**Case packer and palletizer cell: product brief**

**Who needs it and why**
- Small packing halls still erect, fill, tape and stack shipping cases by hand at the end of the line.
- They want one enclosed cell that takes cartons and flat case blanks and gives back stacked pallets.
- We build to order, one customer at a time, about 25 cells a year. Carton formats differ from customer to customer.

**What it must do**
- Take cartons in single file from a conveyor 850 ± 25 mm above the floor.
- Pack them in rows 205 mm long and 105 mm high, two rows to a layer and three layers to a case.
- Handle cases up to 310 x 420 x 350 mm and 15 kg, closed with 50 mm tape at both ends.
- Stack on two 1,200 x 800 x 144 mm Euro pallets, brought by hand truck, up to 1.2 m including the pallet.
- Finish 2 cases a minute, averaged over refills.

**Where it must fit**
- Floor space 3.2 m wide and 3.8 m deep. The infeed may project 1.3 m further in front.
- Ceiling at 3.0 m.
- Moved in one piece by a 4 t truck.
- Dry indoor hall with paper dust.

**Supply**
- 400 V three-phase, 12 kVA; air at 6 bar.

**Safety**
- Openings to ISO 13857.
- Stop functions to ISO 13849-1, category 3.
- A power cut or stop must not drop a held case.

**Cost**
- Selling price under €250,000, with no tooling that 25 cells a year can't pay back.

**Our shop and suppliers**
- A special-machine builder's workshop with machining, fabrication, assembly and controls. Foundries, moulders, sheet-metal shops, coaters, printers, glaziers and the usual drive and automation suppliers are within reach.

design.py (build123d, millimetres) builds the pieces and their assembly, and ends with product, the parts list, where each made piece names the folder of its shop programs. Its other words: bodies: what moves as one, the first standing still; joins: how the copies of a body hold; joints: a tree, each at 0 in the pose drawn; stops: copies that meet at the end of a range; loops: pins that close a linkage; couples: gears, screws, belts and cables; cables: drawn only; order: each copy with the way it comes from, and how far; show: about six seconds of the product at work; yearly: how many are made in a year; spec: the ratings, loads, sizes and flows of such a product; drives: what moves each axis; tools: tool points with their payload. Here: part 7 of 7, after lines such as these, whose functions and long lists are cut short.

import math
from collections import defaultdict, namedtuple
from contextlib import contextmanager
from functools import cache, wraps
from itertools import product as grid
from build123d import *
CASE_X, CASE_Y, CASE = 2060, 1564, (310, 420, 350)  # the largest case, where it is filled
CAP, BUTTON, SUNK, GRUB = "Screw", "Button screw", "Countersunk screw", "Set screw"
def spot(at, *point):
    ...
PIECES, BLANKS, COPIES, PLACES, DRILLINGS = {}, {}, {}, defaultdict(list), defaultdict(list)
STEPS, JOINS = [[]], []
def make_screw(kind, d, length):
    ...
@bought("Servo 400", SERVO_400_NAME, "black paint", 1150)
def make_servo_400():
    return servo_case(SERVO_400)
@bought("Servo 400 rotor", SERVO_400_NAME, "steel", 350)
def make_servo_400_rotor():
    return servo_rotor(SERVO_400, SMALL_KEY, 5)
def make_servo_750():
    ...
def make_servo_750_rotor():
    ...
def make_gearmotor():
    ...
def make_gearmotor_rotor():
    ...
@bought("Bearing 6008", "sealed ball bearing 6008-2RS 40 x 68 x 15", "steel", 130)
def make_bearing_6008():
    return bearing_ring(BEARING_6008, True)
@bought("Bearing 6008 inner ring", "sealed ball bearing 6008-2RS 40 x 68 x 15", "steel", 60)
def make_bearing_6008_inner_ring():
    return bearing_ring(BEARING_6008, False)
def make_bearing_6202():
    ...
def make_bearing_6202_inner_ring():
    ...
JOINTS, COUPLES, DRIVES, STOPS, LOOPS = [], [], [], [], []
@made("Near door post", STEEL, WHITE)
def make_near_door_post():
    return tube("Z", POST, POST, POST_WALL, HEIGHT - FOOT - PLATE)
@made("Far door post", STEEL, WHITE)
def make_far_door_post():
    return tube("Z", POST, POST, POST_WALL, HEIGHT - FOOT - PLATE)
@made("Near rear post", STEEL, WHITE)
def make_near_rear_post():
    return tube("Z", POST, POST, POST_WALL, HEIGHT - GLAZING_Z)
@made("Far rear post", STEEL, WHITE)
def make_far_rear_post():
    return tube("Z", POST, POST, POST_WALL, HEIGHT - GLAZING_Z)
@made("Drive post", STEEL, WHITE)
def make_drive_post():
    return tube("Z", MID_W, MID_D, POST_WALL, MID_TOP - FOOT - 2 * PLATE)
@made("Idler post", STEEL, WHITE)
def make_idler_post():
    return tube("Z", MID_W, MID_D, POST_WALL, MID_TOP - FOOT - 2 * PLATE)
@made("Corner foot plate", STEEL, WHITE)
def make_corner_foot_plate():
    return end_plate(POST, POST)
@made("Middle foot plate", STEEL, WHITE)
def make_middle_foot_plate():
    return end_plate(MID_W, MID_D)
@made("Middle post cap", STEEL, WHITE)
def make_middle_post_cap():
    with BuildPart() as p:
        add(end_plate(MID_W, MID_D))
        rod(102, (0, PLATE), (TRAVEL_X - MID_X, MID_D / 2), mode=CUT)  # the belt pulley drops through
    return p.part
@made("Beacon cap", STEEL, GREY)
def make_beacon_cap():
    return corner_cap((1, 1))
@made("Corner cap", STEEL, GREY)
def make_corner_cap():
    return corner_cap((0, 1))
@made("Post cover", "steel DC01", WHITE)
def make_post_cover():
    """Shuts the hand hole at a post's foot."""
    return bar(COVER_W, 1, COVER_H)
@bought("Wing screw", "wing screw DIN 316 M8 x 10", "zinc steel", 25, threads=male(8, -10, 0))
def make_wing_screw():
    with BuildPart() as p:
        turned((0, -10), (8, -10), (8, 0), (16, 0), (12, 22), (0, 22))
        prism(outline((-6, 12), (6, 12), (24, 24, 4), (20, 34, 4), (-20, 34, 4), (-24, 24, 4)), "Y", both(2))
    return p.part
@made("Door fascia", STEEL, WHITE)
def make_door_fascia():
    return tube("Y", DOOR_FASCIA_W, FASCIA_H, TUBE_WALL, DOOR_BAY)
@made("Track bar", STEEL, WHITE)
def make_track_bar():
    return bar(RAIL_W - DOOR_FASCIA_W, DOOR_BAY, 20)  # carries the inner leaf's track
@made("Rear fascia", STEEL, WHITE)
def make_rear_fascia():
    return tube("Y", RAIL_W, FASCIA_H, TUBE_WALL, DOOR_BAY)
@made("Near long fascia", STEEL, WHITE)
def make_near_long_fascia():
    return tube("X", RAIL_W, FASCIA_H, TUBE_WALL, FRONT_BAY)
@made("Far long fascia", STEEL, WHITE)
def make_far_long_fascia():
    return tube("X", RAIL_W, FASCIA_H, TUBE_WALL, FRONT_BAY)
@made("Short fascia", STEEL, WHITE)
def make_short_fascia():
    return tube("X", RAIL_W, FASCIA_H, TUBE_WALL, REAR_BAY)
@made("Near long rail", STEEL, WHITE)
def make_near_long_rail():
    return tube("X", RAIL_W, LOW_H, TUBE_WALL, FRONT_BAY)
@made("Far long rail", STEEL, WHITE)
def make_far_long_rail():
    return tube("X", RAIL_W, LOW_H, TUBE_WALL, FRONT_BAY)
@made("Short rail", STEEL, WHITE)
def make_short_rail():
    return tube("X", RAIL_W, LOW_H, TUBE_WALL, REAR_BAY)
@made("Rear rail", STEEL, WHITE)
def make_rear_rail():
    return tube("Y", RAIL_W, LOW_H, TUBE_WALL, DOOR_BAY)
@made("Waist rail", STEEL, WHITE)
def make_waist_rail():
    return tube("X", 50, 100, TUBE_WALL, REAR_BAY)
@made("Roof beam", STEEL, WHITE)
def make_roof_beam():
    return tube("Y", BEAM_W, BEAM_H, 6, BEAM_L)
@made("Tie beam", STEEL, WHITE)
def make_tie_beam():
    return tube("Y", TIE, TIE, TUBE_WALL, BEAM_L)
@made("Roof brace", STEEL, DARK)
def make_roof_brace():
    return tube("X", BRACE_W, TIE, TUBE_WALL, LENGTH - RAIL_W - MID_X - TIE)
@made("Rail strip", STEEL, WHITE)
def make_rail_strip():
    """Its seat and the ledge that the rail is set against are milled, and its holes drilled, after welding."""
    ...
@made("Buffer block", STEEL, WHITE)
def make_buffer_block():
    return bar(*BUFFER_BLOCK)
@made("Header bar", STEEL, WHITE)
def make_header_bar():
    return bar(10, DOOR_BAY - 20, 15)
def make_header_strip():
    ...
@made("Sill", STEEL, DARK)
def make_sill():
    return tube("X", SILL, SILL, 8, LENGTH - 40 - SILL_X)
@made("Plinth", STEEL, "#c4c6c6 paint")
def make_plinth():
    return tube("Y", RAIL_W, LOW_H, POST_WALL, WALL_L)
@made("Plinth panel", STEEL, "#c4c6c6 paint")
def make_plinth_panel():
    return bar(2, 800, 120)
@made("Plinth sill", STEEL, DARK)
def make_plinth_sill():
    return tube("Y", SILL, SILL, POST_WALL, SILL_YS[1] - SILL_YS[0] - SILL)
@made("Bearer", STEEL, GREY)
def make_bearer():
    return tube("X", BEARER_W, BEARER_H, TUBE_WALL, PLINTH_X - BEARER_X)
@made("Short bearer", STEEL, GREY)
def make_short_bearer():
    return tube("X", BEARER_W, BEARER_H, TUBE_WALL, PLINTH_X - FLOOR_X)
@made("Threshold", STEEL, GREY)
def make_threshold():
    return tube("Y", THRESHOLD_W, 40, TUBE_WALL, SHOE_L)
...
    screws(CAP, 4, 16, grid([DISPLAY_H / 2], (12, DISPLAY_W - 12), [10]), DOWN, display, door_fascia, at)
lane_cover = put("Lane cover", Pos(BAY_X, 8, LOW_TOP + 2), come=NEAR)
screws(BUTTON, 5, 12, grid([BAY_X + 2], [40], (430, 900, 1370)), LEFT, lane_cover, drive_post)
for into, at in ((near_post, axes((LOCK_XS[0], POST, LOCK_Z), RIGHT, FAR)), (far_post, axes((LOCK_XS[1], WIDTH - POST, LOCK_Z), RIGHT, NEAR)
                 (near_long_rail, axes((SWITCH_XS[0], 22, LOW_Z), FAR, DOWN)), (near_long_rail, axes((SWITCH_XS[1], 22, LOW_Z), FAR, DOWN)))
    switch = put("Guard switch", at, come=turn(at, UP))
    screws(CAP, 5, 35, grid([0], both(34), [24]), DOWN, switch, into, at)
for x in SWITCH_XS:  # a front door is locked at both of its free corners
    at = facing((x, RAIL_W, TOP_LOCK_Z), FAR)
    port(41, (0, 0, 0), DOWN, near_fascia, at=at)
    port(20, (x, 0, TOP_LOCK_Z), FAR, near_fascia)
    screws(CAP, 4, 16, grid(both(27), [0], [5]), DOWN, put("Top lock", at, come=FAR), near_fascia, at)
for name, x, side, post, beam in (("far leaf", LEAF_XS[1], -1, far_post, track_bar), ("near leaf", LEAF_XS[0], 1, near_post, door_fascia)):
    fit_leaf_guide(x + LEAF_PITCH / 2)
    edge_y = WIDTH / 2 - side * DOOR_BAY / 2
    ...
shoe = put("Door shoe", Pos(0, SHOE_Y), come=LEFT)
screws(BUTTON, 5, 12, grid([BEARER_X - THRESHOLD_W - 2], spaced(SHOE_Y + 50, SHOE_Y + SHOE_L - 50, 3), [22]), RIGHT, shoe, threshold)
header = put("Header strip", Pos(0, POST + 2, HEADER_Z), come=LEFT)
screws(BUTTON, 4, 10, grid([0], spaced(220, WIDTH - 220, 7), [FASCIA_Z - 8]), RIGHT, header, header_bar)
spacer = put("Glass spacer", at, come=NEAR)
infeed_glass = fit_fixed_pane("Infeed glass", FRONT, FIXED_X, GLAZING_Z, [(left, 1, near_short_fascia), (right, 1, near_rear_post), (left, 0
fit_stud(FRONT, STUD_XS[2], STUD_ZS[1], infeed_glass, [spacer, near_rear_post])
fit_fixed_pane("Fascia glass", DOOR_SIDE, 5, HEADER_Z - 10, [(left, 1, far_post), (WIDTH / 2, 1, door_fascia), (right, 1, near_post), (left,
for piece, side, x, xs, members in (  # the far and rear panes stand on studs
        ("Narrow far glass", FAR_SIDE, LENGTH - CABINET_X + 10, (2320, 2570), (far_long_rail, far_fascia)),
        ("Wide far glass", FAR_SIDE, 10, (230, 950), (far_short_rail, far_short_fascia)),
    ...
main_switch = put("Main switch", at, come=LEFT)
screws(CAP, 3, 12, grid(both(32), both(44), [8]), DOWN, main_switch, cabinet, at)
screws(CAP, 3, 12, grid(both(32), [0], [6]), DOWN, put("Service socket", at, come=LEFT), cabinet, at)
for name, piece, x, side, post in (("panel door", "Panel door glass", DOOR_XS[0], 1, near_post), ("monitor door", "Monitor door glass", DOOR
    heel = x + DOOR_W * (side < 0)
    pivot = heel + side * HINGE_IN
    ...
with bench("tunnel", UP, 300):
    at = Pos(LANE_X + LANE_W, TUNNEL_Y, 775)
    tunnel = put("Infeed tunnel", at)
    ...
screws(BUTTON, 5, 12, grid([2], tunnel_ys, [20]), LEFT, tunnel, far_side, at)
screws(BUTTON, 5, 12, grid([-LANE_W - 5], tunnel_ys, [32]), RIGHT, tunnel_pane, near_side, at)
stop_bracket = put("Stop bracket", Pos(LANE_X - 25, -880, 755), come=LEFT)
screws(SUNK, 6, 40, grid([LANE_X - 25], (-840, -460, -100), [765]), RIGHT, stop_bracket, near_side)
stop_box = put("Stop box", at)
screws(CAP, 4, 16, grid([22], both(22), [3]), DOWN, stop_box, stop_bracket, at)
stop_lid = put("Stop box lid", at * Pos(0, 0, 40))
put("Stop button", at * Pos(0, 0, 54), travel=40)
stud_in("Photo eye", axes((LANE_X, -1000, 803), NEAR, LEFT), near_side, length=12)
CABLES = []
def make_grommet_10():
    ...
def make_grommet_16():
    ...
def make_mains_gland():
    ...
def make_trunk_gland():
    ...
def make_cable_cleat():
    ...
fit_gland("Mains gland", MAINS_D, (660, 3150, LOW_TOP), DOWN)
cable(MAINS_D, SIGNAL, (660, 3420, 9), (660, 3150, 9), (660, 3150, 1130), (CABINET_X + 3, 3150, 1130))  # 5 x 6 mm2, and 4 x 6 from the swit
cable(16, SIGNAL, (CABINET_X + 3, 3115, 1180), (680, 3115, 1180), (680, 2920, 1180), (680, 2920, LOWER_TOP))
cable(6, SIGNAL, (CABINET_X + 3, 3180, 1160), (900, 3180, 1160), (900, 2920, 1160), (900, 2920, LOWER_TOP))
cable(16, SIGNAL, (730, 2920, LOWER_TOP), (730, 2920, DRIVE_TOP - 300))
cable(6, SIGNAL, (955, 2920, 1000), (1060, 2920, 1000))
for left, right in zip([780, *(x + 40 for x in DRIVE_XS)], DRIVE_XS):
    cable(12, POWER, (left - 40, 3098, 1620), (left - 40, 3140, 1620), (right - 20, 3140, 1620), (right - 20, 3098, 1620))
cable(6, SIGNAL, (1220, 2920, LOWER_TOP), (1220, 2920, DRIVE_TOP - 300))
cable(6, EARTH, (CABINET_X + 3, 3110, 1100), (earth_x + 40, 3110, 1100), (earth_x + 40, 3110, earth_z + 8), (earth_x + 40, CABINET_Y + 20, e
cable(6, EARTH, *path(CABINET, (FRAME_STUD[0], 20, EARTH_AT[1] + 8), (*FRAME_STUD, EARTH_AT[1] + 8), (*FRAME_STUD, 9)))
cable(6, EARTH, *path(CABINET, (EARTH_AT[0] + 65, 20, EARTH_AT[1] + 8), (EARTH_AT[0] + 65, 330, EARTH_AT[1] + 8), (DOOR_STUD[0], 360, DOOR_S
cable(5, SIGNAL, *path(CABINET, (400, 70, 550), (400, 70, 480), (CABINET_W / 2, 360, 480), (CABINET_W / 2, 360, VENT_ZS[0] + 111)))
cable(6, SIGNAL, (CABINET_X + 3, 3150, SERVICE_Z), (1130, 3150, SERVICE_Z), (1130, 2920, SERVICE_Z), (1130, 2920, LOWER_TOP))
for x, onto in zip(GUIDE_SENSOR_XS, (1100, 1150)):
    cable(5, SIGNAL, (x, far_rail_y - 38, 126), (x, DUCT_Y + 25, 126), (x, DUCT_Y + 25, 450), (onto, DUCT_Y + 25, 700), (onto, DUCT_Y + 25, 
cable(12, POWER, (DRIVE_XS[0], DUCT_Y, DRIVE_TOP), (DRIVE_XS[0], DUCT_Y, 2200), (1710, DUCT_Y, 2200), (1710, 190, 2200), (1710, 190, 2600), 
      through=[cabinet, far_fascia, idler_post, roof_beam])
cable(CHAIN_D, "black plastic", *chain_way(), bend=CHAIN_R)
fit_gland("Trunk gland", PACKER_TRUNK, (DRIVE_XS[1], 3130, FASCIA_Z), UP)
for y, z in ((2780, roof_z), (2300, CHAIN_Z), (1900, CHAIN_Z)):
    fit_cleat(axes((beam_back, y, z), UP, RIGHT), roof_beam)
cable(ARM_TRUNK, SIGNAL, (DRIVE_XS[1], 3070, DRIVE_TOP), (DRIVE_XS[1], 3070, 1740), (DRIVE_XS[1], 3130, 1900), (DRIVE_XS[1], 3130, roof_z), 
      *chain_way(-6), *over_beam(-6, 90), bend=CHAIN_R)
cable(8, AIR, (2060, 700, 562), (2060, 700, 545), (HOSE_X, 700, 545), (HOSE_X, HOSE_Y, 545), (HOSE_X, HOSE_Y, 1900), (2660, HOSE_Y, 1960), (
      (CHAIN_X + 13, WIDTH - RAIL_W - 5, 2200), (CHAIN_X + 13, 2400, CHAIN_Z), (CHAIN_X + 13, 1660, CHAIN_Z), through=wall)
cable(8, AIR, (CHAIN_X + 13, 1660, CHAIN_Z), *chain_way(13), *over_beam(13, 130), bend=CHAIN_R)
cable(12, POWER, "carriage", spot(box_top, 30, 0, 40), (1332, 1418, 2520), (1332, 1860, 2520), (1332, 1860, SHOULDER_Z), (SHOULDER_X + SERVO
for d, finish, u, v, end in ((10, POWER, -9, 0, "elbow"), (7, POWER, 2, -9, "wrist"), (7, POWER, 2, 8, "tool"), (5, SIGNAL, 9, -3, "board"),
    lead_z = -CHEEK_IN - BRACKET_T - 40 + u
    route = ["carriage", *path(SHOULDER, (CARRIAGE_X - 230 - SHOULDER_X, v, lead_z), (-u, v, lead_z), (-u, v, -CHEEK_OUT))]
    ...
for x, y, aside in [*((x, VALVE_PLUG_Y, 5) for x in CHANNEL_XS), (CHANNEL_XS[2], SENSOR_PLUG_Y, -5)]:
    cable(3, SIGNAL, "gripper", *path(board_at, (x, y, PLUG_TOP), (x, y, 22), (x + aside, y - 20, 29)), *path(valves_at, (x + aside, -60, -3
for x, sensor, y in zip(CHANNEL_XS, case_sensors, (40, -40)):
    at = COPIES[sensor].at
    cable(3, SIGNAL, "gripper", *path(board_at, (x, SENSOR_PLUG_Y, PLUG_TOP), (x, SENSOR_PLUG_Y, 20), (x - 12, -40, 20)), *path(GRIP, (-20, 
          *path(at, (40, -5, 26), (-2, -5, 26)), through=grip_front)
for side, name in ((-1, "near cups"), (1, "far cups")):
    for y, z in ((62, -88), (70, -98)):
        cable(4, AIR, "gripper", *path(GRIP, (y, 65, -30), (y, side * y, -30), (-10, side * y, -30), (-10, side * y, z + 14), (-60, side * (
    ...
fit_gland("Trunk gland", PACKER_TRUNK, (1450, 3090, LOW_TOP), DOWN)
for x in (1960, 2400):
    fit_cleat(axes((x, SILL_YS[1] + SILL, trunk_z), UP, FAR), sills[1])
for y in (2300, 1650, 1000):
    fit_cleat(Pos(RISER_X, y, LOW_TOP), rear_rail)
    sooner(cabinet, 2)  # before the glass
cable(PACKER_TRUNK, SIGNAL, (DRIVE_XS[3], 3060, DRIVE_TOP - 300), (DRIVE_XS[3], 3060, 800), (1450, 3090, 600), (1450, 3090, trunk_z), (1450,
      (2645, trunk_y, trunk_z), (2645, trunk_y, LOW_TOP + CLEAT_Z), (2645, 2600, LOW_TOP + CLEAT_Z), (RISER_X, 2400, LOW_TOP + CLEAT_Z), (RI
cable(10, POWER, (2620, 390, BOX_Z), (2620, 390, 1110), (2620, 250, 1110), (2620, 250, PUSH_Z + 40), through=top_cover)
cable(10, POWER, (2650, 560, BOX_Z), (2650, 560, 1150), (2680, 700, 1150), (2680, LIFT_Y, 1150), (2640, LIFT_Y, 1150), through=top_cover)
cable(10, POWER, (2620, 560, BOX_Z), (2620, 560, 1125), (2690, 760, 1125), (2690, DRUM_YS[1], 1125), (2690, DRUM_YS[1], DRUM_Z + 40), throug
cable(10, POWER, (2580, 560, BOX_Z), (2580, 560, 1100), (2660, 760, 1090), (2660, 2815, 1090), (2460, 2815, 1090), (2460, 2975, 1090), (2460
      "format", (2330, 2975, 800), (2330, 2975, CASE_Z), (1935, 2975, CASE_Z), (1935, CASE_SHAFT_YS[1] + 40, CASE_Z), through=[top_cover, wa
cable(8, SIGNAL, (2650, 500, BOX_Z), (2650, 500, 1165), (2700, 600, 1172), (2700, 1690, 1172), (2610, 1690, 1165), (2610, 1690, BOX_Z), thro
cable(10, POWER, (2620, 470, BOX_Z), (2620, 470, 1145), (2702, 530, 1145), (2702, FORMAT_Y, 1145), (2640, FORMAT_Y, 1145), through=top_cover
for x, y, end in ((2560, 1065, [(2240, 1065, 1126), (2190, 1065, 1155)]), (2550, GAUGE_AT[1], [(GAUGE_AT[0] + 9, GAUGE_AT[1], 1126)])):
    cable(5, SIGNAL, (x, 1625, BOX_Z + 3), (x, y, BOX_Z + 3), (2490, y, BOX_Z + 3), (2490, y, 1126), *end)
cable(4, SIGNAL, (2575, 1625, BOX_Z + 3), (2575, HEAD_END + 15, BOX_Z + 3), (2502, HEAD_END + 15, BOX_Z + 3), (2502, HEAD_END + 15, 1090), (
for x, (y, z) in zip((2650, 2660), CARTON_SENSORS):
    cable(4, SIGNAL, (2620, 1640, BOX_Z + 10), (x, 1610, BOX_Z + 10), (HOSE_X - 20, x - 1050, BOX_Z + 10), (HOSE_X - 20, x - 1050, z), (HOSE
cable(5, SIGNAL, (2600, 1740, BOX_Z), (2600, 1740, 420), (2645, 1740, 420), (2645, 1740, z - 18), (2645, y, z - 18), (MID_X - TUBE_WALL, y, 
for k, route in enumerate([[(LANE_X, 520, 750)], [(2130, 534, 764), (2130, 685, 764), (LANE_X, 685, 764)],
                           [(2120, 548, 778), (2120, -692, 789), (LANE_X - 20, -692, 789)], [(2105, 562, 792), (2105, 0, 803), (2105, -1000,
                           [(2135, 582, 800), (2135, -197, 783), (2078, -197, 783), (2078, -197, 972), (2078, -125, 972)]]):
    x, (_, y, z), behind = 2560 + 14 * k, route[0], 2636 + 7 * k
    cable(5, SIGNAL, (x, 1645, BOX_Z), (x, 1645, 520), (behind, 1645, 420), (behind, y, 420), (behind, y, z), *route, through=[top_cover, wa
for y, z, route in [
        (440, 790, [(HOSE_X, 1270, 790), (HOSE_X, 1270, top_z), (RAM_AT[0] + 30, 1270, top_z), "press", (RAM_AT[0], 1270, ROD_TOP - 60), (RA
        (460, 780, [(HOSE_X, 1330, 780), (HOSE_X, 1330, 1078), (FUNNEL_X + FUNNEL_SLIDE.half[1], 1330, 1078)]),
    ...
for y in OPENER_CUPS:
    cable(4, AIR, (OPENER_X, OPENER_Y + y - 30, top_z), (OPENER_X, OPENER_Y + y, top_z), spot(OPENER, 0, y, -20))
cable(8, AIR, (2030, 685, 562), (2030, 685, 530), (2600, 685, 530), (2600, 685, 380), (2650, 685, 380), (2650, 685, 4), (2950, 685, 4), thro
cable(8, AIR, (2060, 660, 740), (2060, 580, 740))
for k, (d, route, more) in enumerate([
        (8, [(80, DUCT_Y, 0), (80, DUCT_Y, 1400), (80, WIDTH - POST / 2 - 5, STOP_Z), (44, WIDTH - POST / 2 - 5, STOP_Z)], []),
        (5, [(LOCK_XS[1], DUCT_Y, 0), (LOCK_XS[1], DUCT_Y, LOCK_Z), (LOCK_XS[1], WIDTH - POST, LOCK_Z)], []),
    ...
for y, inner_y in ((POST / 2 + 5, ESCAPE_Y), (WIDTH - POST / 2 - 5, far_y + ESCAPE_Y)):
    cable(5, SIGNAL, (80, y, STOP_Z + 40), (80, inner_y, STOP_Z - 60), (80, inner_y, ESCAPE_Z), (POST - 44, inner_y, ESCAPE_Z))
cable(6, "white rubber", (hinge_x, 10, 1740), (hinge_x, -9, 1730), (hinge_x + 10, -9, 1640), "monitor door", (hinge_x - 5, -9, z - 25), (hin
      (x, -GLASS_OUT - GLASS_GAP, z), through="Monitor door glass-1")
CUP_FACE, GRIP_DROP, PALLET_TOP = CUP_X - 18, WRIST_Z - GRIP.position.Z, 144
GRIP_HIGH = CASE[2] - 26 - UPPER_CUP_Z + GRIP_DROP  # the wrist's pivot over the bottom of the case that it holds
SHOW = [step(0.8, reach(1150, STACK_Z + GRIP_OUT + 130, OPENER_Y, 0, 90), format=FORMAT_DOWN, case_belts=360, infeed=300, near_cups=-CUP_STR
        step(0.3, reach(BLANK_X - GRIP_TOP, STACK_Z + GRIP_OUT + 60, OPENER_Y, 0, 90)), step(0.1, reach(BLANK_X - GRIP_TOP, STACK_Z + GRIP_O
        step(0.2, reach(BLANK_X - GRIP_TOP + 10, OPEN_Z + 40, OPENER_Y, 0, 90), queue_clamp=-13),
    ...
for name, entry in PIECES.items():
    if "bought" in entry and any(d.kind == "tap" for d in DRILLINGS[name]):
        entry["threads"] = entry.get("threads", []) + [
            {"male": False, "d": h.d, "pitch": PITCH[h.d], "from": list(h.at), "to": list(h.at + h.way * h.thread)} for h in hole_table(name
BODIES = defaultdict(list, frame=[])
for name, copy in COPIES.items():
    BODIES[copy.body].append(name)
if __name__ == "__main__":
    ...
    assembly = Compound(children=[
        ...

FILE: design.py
        PLACES["Flap tucker"][0] * make_flap_tucker(),  # Flap tucker-1
        PLACES["Gripper base"][0] * make_gripper_base(),  # Gripper base-1
        PLACES["Upper cup bar"][0] * make_upper_cup_bar(),  # Upper cup bar-1
        *[at * make_suction_cup() for at in PLACES["Suction cup"]],  # Suction cup
        *[at * make_gripper_post() for at in PLACES["Gripper post"]],  # Gripper post
        PLACES["Gripper deck"][0] * make_gripper_deck(),  # Gripper deck-1
        PLACES["Gripper front"][0] * make_gripper_front(),  # Gripper front-1
        *[at * make_cup_cylinder() for at in PLACES["Cup cylinder"]],  # Cup cylinder
        *[at * make_cup_cylinder_ram() for at in PLACES["Cup cylinder ram"]],  # Cup cylinder ram
        *[at * make_cup_foot() for at in PLACES["Cup foot"]],  # Cup foot
        *[at * make_lower_cup_bar() for at in PLACES["Lower cup bar"]],  # Lower cup bar
        *[at * make_gripper_side() for at in PLACES["Gripper side"]],  # Gripper side
        *[at * make_case_sensor() for at in PLACES["Case sensor"]],  # Case sensor
        PLACES["Chain arm"][0] * make_chain_arm(),  # Chain arm-1
        PLACES["Chain tray"][0] * make_chain_tray(),  # Chain tray-1
        *[at * make_chain_end() for at in PLACES["Chain end"]],  # Chain end
        *[at * make_buffer() for at in PLACES["Buffer"]],  # Buffer
        PLACES["Travel gearbox"][0] * make_travel_gearbox(),  # Travel gearbox-1
        PLACES["Travel gearbox output"][0] * make_travel_gearbox_output(),  # Travel gearbox output-1
        PLACES["Travel gearbox input"][0] * make_travel_gearbox_input(),  # Travel gearbox input-1
        PLACES["Travel key"][0] * make_travel_key(),  # Travel key-1
        PLACES["Travel pulley"][0] * make_travel_pulley(),  # Travel pulley-1
        PLACES["Travel servo"][0] * make_travel_servo(),  # Travel servo-1
        PLACES["Travel servo rotor"][0] * make_travel_servo_rotor(),  # Travel servo rotor-1
        PLACES["Travel encoder"][0] * make_travel_encoder(),  # Travel encoder-1
        PLACES["Travel plug"][0] * make_travel_plug(),  # Travel plug-1
        PLACES["Idler plate"][0] * make_idler_plate(),  # Idler plate-1
        PLACES["Idler column"][0] * make_idler_column(),  # Idler column-1
        PLACES["Travel idler hub"][0] * make_travel_idler_hub(),  # Travel idler hub-1
        PLACES["Travel idler"][0] * make_travel_idler(),  # Travel idler-1
        PLACES["Travel belt"][0] * make_travel_belt(),  # Travel belt-1
        *[at * make_console() for at in PLACES["Console"]],  # Console
        PLACES["Infeed bottom"][0] * make_infeed_bottom(),  # Infeed bottom-1
        PLACES["Infeed far side"][0] * make_infeed_far_side(),  # Infeed far side-1
        PLACES["Drum shaft"][0] * make_drum_shaft(),  # Drum shaft-1
        *[at * make_drum_half() for at in PLACES["Drum half"]],  # Drum half
        PLACES["Tail roller shaft"][0] * make_tail_roller_shaft(),  # Tail roller shaft-1
        PLACES["Tail roller"][0] * make_tail_roller(),  # Tail roller-1
        PLACES["Infeed near side"][0] * make_infeed_near_side(),  # Infeed near side-1
        *[at * make_flange_bearing() for at in PLACES["Flange bearing"]],  # Flange bearing
        *[at * make_flange_bearing_insert() for at in PLACES["Flange bearing insert"]],  # Flange bearing insert
        PLACES["Infeed end block"][0] * make_infeed_end_block(),  # Infeed end block-1
        PLACES["Slider bed"][0] * make_slider_bed(),  # Slider bed-1
        PLACES["Infeed nose"][0] * make_infeed_nose(),  # Infeed nose-1
        PLACES["Infeed belt"][0] * make_infeed_belt(),  # Infeed belt-1
        PLACES["Drum coupling"][0] * make_drum_coupling(),  # Drum coupling-1
        PLACES["Dead plate"][0] * make_dead_plate(),  # Dead plate-1
        *[at * make_guide_post() for at in PLACES["Guide post"]],  # Guide post
        PLACES["Near guide rail"][0] * make_near_guide_rail(),  # Near guide rail-1
        PLACES["Far guide rail"][0] * make_far_guide_rail(),  # Far guide rail-1
        *[at * make_gearmotor() for at in PLACES["Gearmotor"]],  # Gearmotor
        *[at * make_gearmotor_rotor() for at in PLACES["Gearmotor rotor"]],  # Gearmotor rotor
        PLACES["Valve terminal"][0] * make_valve_terminal(),  # Valve terminal-1
        PLACES["Air unit"][0] * make_air_unit(),  # Air unit-1
        PLACES["Valve cover"][0] * make_valve_cover(),  # Valve cover-1
        *[at * make_lift_rail() for at in PLACES["Lift rail"]],  # Lift rail
        *[at * make_slide_block() for at in PLACES["Slide block"]],  # Slide block
        *[at * make_slide_plate() for at in PLACES["Slide plate"]],  # Slide plate
        PLACES["Lift arm"][0] * make_lift_arm(),  # Lift arm-1
        PLACES["Lift table"][0] * make_lift_table(),  # Lift table-1
        PLACES["Lift screw"][0] * make_lift_screw(),  # Lift screw-1
        *[at * make_lift_nut() for at in PLACES["Lift nut"]],  # Lift nut
        *[at * make_nut_block() for at in PLACES["Nut block"]],  # Nut block
        *[at * make_bearing_block() for at in PLACES["Bearing block"]],  # Bearing block
        *[at * make_bearing_6202() for at in PLACES["Bearing 6202"]],  # Bearing 6202
        *[at * make_bearing_6202_inner_ring() for at in PLACES["Bearing 6202 inner ring"]],  # Bearing 6202 inner ring
        *[at * make_slide_buffer() for at in PLACES["Slide buffer"]],  # Slide buffer
        *[at * make_coupling() for at in PLACES["Coupling"]],  # Coupling
        *[at * make_motor_block() for at in PLACES["Motor block"]],  # Motor block
        *[at * make_servo_750() for at in PLACES["Servo 750"]],  # Servo 750
        *[at * make_servo_750_rotor() for at in PLACES["Servo 750 rotor"]],  # Servo 750 rotor
        *[at * make_pusher_rail() for at in PLACES["Pusher rail"]],  # Pusher rail
        PLACES["Pusher arm"][0] * make_pusher_arm(),  # Pusher arm-1
        PLACES["Pusher plate"][0] * make_pusher_plate(),  # Pusher plate-1
        PLACES["Pusher screw"][0] * make_pusher_screw(),  # Pusher screw-1
        *[at * make_format_rail() for at in PLACES["Format rail"]],  # Format rail
        PLACES["Format plate"][0] * make_format_plate(),  # Format plate-1
        *[at * make_format_frame() for at in PLACES["Format frame"]],  # Format frame
        PLACES["Lane bed"][0] * make_lane_bed(),  # Lane bed-1
        PLACES["Lane guide"][0] * make_lane_guide(),  # Lane guide-1
        PLACES["Case fence"][0] * make_case_fence(),  # Case fence-1
        PLACES["Case stop"][0] * make_case_stop(),  # Case stop-1
        PLACES["Roll peg"][0] * make_roll_peg(),  # Roll peg-1
        *[at * make_tape_roll() for at in PLACES["Tape roll"]],  # Tape roll
        PLACES["Near belt side"][0] * make_near_belt_side(),  # Near belt side-1
        *[at * make_take_up_block() for at in PLACES["Take-up block"]],  # Take-up block
        PLACES["Belt idler shaft"][0] * make_belt_idler_shaft(),  # Belt idler shaft-1
        *[at * make_case_pulley() for at in PLACES["Case pulley"]],  # Case pulley
        PLACES["Belt drive shaft"][0] * make_belt_drive_shaft(),  # Belt drive shaft-1
        *[at * make_case_belt() for at in PLACES["Case belt"]],  # Case belt
        PLACES["Far belt side"][0] * make_far_belt_side(),  # Far belt side-1
        *[at * make_gearmotor_post() for at in PLACES["Gearmotor post"]],  # Gearmotor post
        PLACES["Gearmotor plate"][0] * make_gearmotor_plate(),  # Gearmotor plate-1
        PLACES["Belt side cover"][0] * make_belt_side_cover(),  # Belt side cover-1
        *[at * make_guide_arm() for at in PLACES["Guide arm"]],  # Guide arm
        PLACES["Blank guide"][0] * make_blank_guide(),  # Blank guide-1
        PLACES["Star knob"][0] * make_star_knob(),  # Star knob-1
        *[at * make_outrigger() for at in PLACES["Outrigger"]],  # Outrigger
        PLACES["Near blank guide"][0] * make_near_blank_guide(),  # Near blank guide-1
        PLACES["Blank stop"][0] * make_blank_stop(),  # Blank stop-1
        PLACES["Format screw"][0] * make_format_screw(),  # Format screw-1
        PLACES["Format nut"][0] * make_format_nut(),  # Format nut-1
        PLACES["Row stop"][0] * make_row_stop(),  # Row stop-1
        *[at * make_carton_sensor() for at in PLACES["Carton sensor"]],  # Carton sensor
        PLACES["Head plate"][0] * make_head_plate(),  # Head plate-1
        *[at * make_rod_bush() for at in PLACES["Rod bush"]],  # Rod bush
        PLACES["Press plate"][0] * make_press_plate(),  # Press plate-1
        *[at * make_press_rod() for at in PLACES["Press rod"]],  # Press rod
        PLACES["Rod coupler"][0] * make_rod_coupler(),  # Rod coupler-1
        PLACES["Press cylinder ram"][0] * make_press_cylinder_ram(),  # Press cylinder ram-1
        PLACES["Press cylinder"][0] * make_press_cylinder(),  # Press cylinder-1
        PLACES["Press gauge rod"][0] * make_press_gauge_rod(),  # Press gauge rod-1
        PLACES["Press gauge"][0] * make_press_gauge(),  # Press gauge-1
        PLACES["Press yoke"][0] * make_press_yoke(),  # Press yoke-1
        PLACES["Funnel cylinder"][0] * make_funnel_cylinder(),  # Funnel cylinder-1
        PLACES["Funnel cylinder ram"][0] * make_funnel_cylinder_ram(),  # Funnel cylinder ram-1
        PLACES["Funnel arm"][0] * make_funnel_arm(),  # Funnel arm-1
        *[at * make_head_side() for at in PLACES["Head side"]],  # Head side
        PLACES["Head deck"][0] * make_head_deck(),  # Head deck-1
        PLACES["Funnel lid"][0] * make_funnel_lid(),  # Funnel lid-1
        PLACES["Code reader"][0] * make_code_reader(),  # Code reader-1
        PLACES["Reader light"][0] * make_reader_light(),  # Reader light-1
        *[at * make_wall_end_cover() for at in PLACES["Wall end cover"]],  # Wall end cover
        PLACES["Wall end strip"][0] * make_wall_end_strip(),  # Wall end strip-1
        PLACES["Wall top cover"][0] * make_wall_top_cover(),  # Wall top cover-1
        PLACES["Packer box"][0] * make_packer_box(),  # Packer box-1
        PLACES["Bus box"][0] * make_bus_box(),  # Bus box-1
        PLACES["Opener bar"][0] * make_opener_bar(),  # Opener bar-1
        PLACES["Sealer plate"][0] * make_sealer_plate(),  # Sealer plate-1
        PLACES["Flap ski"][0] * make_flap_ski(),  # Flap ski-1
        *[at * make_flap_plough() for at in PLACES["Flap plough"]],  # Flap plough
        PLACES["Tape head"][0] * make_tape_head(),  # Tape head-1
        PLACES["Kicker drive"][0] * make_kicker_drive(),  # Kicker drive-1
        PLACES["Kicker drive output"][0] * make_kicker_drive_output(),  # Kicker drive output-1
        PLACES["Flap kicker"][0] * make_flap_kicker(),  # Flap kicker-1
        PLACES["Cabinet"][0] * make_cabinet(),  # Cabinet-1
        PLACES["Mounting plate"][0] * make_mounting_plate(),  # Mounting plate-1
        PLACES["Supply module"][0] * make_supply_module(),  # Supply module-1
        *[at * make_axis_inverter() for at in PLACES["Axis inverter"]],  # Axis inverter
        PLACES["Contactor"][0] * make_contactor(),  # Contactor-1
        PLACES["Power supply"][0] * make_power_supply(),  # Power supply-1
        PLACES["Controller"][0] * make_controller(),  # Controller-1
        PLACES["Earth bar"][0] * make_earth_bar(),  # Earth bar-1
        PLACES["Cabinet door"][0] * make_cabinet_door(),  # Cabinet door-1
        PLACES["Filter fan"][0] * make_filter_fan(),  # Filter fan-1
        PLACES["Outlet filter"][0] * make_outlet_filter(),  # Outlet filter-1
        *[at * make_panel_spacer() for at in PLACES["Panel spacer"]],  # Panel spacer
        PLACES["Cabinet panel"][0] * make_cabinet_panel(),  # Cabinet panel-1
        PLACES["Rating plate"][0] * make_rating_plate(),  # Rating plate-1
        *[at * make_button_strip() for at in PLACES["Button strip"]],  # Button strip
        *[at * make_stop_collar() for at in PLACES["Stop collar"]],  # Stop collar
        *[at * make_stop_button() for at in PLACES["Stop button"]],  # Stop button
        *[at * make_contact_block() for at in PLACES["Contact block"]],  # Contact block
        *[at * make_blue_button() for at in PLACES["Blue button"]],  # Blue button
        *[at * make_black_button() for at in PLACES["Black button"]],  # Black button
        *[at * make_green_button() for at in PLACES["Green button"]],  # Green button
        *[at * make_escape_plate() for at in PLACES["Escape plate"]],  # Escape plate
        PLACES["Panel arm"][0] * make_panel_arm(),  # Panel arm-1
        PLACES["Panel case"][0] * make_panel_case(),  # Panel case-1
        PLACES["Touch panel"][0] * make_touch_panel(),  # Touch panel-1
        PLACES["Touch screen"][0] * make_touch_screen(),  # Touch screen-1
        PLACES["Key strip"][0] * make_key_strip(),  # Key strip-1
        PLACES["Key switch"][0] * make_key_switch(),  # Key switch-1
        PLACES["White button"][0] * make_white_button(),  # White button-1
        PLACES["Beacon"][0] * make_beacon(),  # Beacon-1
        PLACES["Beacon green tier"][0] * make_beacon_green_tier(),  # Beacon green tier-1
        PLACES["Beacon clear tiers"][0] * make_beacon_clear_tiers(),  # Beacon clear tiers-1
        *[at * make_pallet_display() for at in PLACES["Pallet display"]],  # Pallet display
        PLACES["Lane cover"][0] * make_lane_cover(),  # Lane cover-1
        *[at * make_guard_switch() for at in PLACES["Guard switch"]],  # Guard switch
        *[at * make_top_lock() for at in PLACES["Top lock"]],  # Top lock
        *[at * make_leaf_guide() for at in PLACES["Leaf guide"]],  # Leaf guide
        *[at * make_door_track() for at in PLACES["Door track"]],  # Door track
        *[at * make_door_runner() for at in PLACES["Door runner"]],  # Door runner
        *[at * make_track_stop() for at in PLACES["Track stop"]],  # Track stop
        *[at * make_leaf_glass() for at in PLACES["Leaf glass"]],  # Leaf glass
        *[at * make_glass_bush() for at in PLACES["Glass bush"]],  # Glass bush
        *[at * make_leaf_gasket() for at in PLACES["Leaf gasket"]],  # Leaf gasket
        *[at * make_leaf_rail() for at in PLACES["Leaf rail"]],  # Leaf rail
        *[at * make_leaf_edge() for at in PLACES["Leaf edge"]],  # Leaf edge
        *[at * make_glass_pad() for at in PLACES["Glass pad"]],  # Glass pad
        *[at * make_leaf_handle() for at in PLACES["Leaf handle"]],  # Leaf handle
        *[at * make_inner_leaf_handle() for at in PLACES["Inner leaf handle"]],  # Inner leaf handle
        *[at * make_collar_bush() for at in PLACES["Collar bush"]],  # Collar bush
        *[at * make_leaf_armature() for at in PLACES["Leaf armature"]],  # Leaf armature
        PLACES["Door shoe"][0] * make_door_shoe(),  # Door shoe-1
        PLACES["Header strip"][0] * make_header_strip(),  # Header strip-1
        *[at * make_glass_spacer() for at in PLACES["Glass spacer"]],  # Glass spacer
        *[at * make_clamp_back() for at in PLACES["Clamp back"]],  # Clamp back
        PLACES["Infeed glass"][0] * make_infeed_glass(),  # Infeed glass-1
        *[at * make_wide_glass_bush() for at in PLACES["Wide glass bush"]],  # Wide glass bush
        *[at * make_clamp_gasket() for at in PLACES["Clamp gasket"]],  # Clamp gasket
        *[at * make_clamp_cap() for at in PLACES["Clamp cap"]],  # Clamp cap
        *[at * make_stud_cap() for at in PLACES["Stud cap"]],  # Stud cap
        PLACES["Fascia glass"][0] * make_fascia_glass(),  # Fascia glass-1
        PLACES["Narrow far glass"][0] * make_narrow_far_glass(),  # Narrow far glass-1
        PLACES["Wide far glass"][0] * make_wide_far_glass(),  # Wide far glass-1
        *[at * make_rear_glass() for at in PLACES["Rear glass"]],  # Rear glass
        PLACES["Main switch"][0] * make_main_switch(),  # Main switch-1
        PLACES["Service socket"][0] * make_service_socket(),  # Service socket-1
        *[at * make_hinge_lug() for at in PLACES["Hinge lug"]],  # Hinge lug
        PLACES["Panel door glass"][0] * make_panel_door_glass(),  # Panel door glass-1
        *[at * make_door_clamp_back() for at in PLACES["Door clamp back"]],  # Door clamp back
        *[at * make_hinge_cap() for at in PLACES["Hinge cap"]],  # Hinge cap
        *[at * make_lock_tongue() for at in PLACES["Lock tongue"]],  # Lock tongue
        *[at * make_door_armature() for at in PLACES["Door armature"]],  # Door armature
        *[at * make_door_bumper() for at in PLACES["Door bumper"]],  # Door bumper
        *[at * make_door_stay() for at in PLACES["Door stay"]],  # Door stay
        *[at * make_stay_screw() for at in PLACES["Stay screw"]],  # Stay screw
        *[at * make_stay_post() for at in PLACES["Stay post"]],  # Stay post
        PLACES["Monitor door glass"][0] * make_monitor_door_glass(),  # Monitor door glass-1
        PLACES["Monitor"][0] * make_monitor(),  # Monitor-1
        PLACES["Monitor screen"][0] * make_monitor_screen(),  # Monitor screen-1
        *[at * make_monitor_bush() for at in PLACES["Monitor bush"]],  # Monitor bush
        PLACES["Infeed tunnel"][0] * make_infeed_tunnel(),  # Infeed tunnel-1
        PLACES["Tunnel lip"][0] * make_tunnel_lip(),  # Tunnel lip-1
        PLACES["Bow handle"][0] * make_bow_handle(),  # Bow handle-1
        PLACES["Tunnel pane"][0] * make_tunnel_pane(),  # Tunnel pane-1
        PLACES["Tunnel strip"][0] * make_tunnel_strip(),  # Tunnel strip-1
        PLACES["Stop bracket"][0] * make_stop_bracket(),  # Stop bracket-1
        PLACES["Stop box"][0] * make_stop_box(),  # Stop box-1
        PLACES["Stop box lid"][0] * make_stop_box_lid(),  # Stop box lid-1
        PLACES["Photo eye"][0] * make_photo_eye(),  # Photo eye-1

        PLACES["Mains gland"][0] * make_mains_gland(),  # Mains gland-1
        *[at * make_grommet_10() for at in PLACES["Grommet 10"]],  # Grommet 10
        *[at * make_grommet_16() for at in PLACES["Grommet 16"]],  # Grommet 16
        *[at * make_trunk_gland() for at in PLACES["Trunk gland"]],  # Trunk gland
        *[at * make_cable_cleat() for at in PLACES["Cable cleat"]],  # Cable cleat
        *[at * make_screw(BUTTON, 4, 10) for at in PLACES["Button screw M4x10"]],  # Button screw M4x10
        *[at * make_screw(BUTTON, 5, 12) for at in PLACES["Button screw M5x12"]],  # Button screw M5x12
        *[at * make_screw(BUTTON, 6, 16) for at in PLACES["Button screw M6x16"]],  # Button screw M6x16
        *[at * make_screw(SUNK, 4, 16) for at in PLACES["Countersunk screw M4x16"]],  # Countersunk screw M4x16
        *[at * make_screw(SUNK, 5, 20) for at in PLACES["Countersunk screw M5x20"]],  # Countersunk screw M5x20
        *[at * make_screw(SUNK, 6, 25) for at in PLACES["Countersunk screw M6x25"]],  # Countersunk screw M6x25
        *[at * make_screw(SUNK, 6, 40) for at in PLACES["Countersunk screw M6x40"]],  # Countersunk screw M6x40
        *[at * make_screw(SUNK, 6, 55) for at in PLACES["Countersunk screw M6x55"]],  # Countersunk screw M6x55
        *[at * make_screw(SUNK, 6, 70) for at in PLACES["Countersunk screw M6x70"]],  # Countersunk screw M6x70
        *[at * make_screw(SUNK, 8, 25) for at in PLACES["Countersunk screw M8x25"]],  # Countersunk screw M8x25
        *[at * make_screw(CAP, 3, 12) for at in PLACES["Screw M3x12"]],  # Screw M3x12
        *[at * make_screw(CAP, 4, 16) for at in PLACES["Screw M4x16"]],  # Screw M4x16
        *[at * make_screw(CAP, 4, 35) for at in PLACES["Screw M4x35"]],  # Screw M4x35
        *[at * make_screw(CAP, 5, 20) for at in PLACES["Screw M5x20"]],  # Screw M5x20
        *[at * make_screw(CAP, 5, 35) for at in PLACES["Screw M5x35"]],  # Screw M5x35
        *[at * make_screw(CAP, 5, 45) for at in PLACES["Screw M5x45"]],  # Screw M5x45
        *[at * make_screw(CAP, 6, 20) for at in PLACES["Screw M6x20"]],  # Screw M6x20
        *[at * make_screw(CAP, 6, 25) for at in PLACES["Screw M6x25"]],  # Screw M6x25
        *[at * make_screw(CAP, 6, 30) for at in PLACES["Screw M6x30"]],  # Screw M6x30
        *[at * make_screw(CAP, 6, 50) for at in PLACES["Screw M6x50"]],  # Screw M6x50
        *[at * make_screw(CAP, 6, 60) for at in PLACES["Screw M6x60"]],  # Screw M6x60
        *[at * make_screw(CAP, 6, 110) for at in PLACES["Screw M6x110"]],  # Screw M6x110
        *[at * make_screw(CAP, 8, 20) for at in PLACES["Screw M8x20"]],  # Screw M8x20
        *[at * make_screw(CAP, 8, 30) for at in PLACES["Screw M8x30"]],  # Screw M8x30
        *[at * make_screw(CAP, 8, 45) for at in PLACES["Screw M8x45"]],  # Screw M8x45
        *[at * make_screw(CAP, 8, 90) for at in PLACES["Screw M8x90"]],  # Screw M8x90
        *[at * make_screw(CAP, 10, 30) for at in PLACES["Screw M10x30"]],  # Screw M10x30
        *[at * make_screw(CAP, 10, 40) for at in PLACES["Screw M10x40"]],  # Screw M10x40
        *[at * make_screw(CAP, 12, 30) for at in PLACES["Screw M12x30"]],  # Screw M12x30
        PLACES["Screw M12x70"][0] * make_screw(CAP, 12, 70),  # Screw M12x70-1
        *[at * make_screw(GRUB, 5, 6) for at in PLACES["Set screw M5x6"]],  # Set screw M5x6
        *[at * make_screw(GRUB, 6, 10) for at in PLACES["Set screw M6x10"]],  # Set screw M6x10
        *[at * make_screw(GRUB, 6, 20) for at in PLACES["Set screw M6x20"]],  # Set screw M6x20
    ])

product = {
    "name": "Case packer and palletizer cell",
    "yearly": 25,
    "pieces": PIECES,
    "bodies": dict(BODIES),
    "joins": JOINS,
    "joints": JOINTS,
    "stops": STOPS,
    "loops": LOOPS,
    "couples": COUPLES,
    "drives": DRIVES,
    "tools": [{"on": tool_flange, "at": list(spot(GRIP, CUP_FACE - CASE[0] / 2, 0, GRIP_DROP - GRIP_HIGH + CASE[2] / 2)), "payload_kg": 15}],  # the middle of the largest case
    "cables": CABLES,
    "order": STEPS[0],
    "show": SHOW,
    "spec": {"grams": 3150000, "volts": 400, "watts": 12000},
}
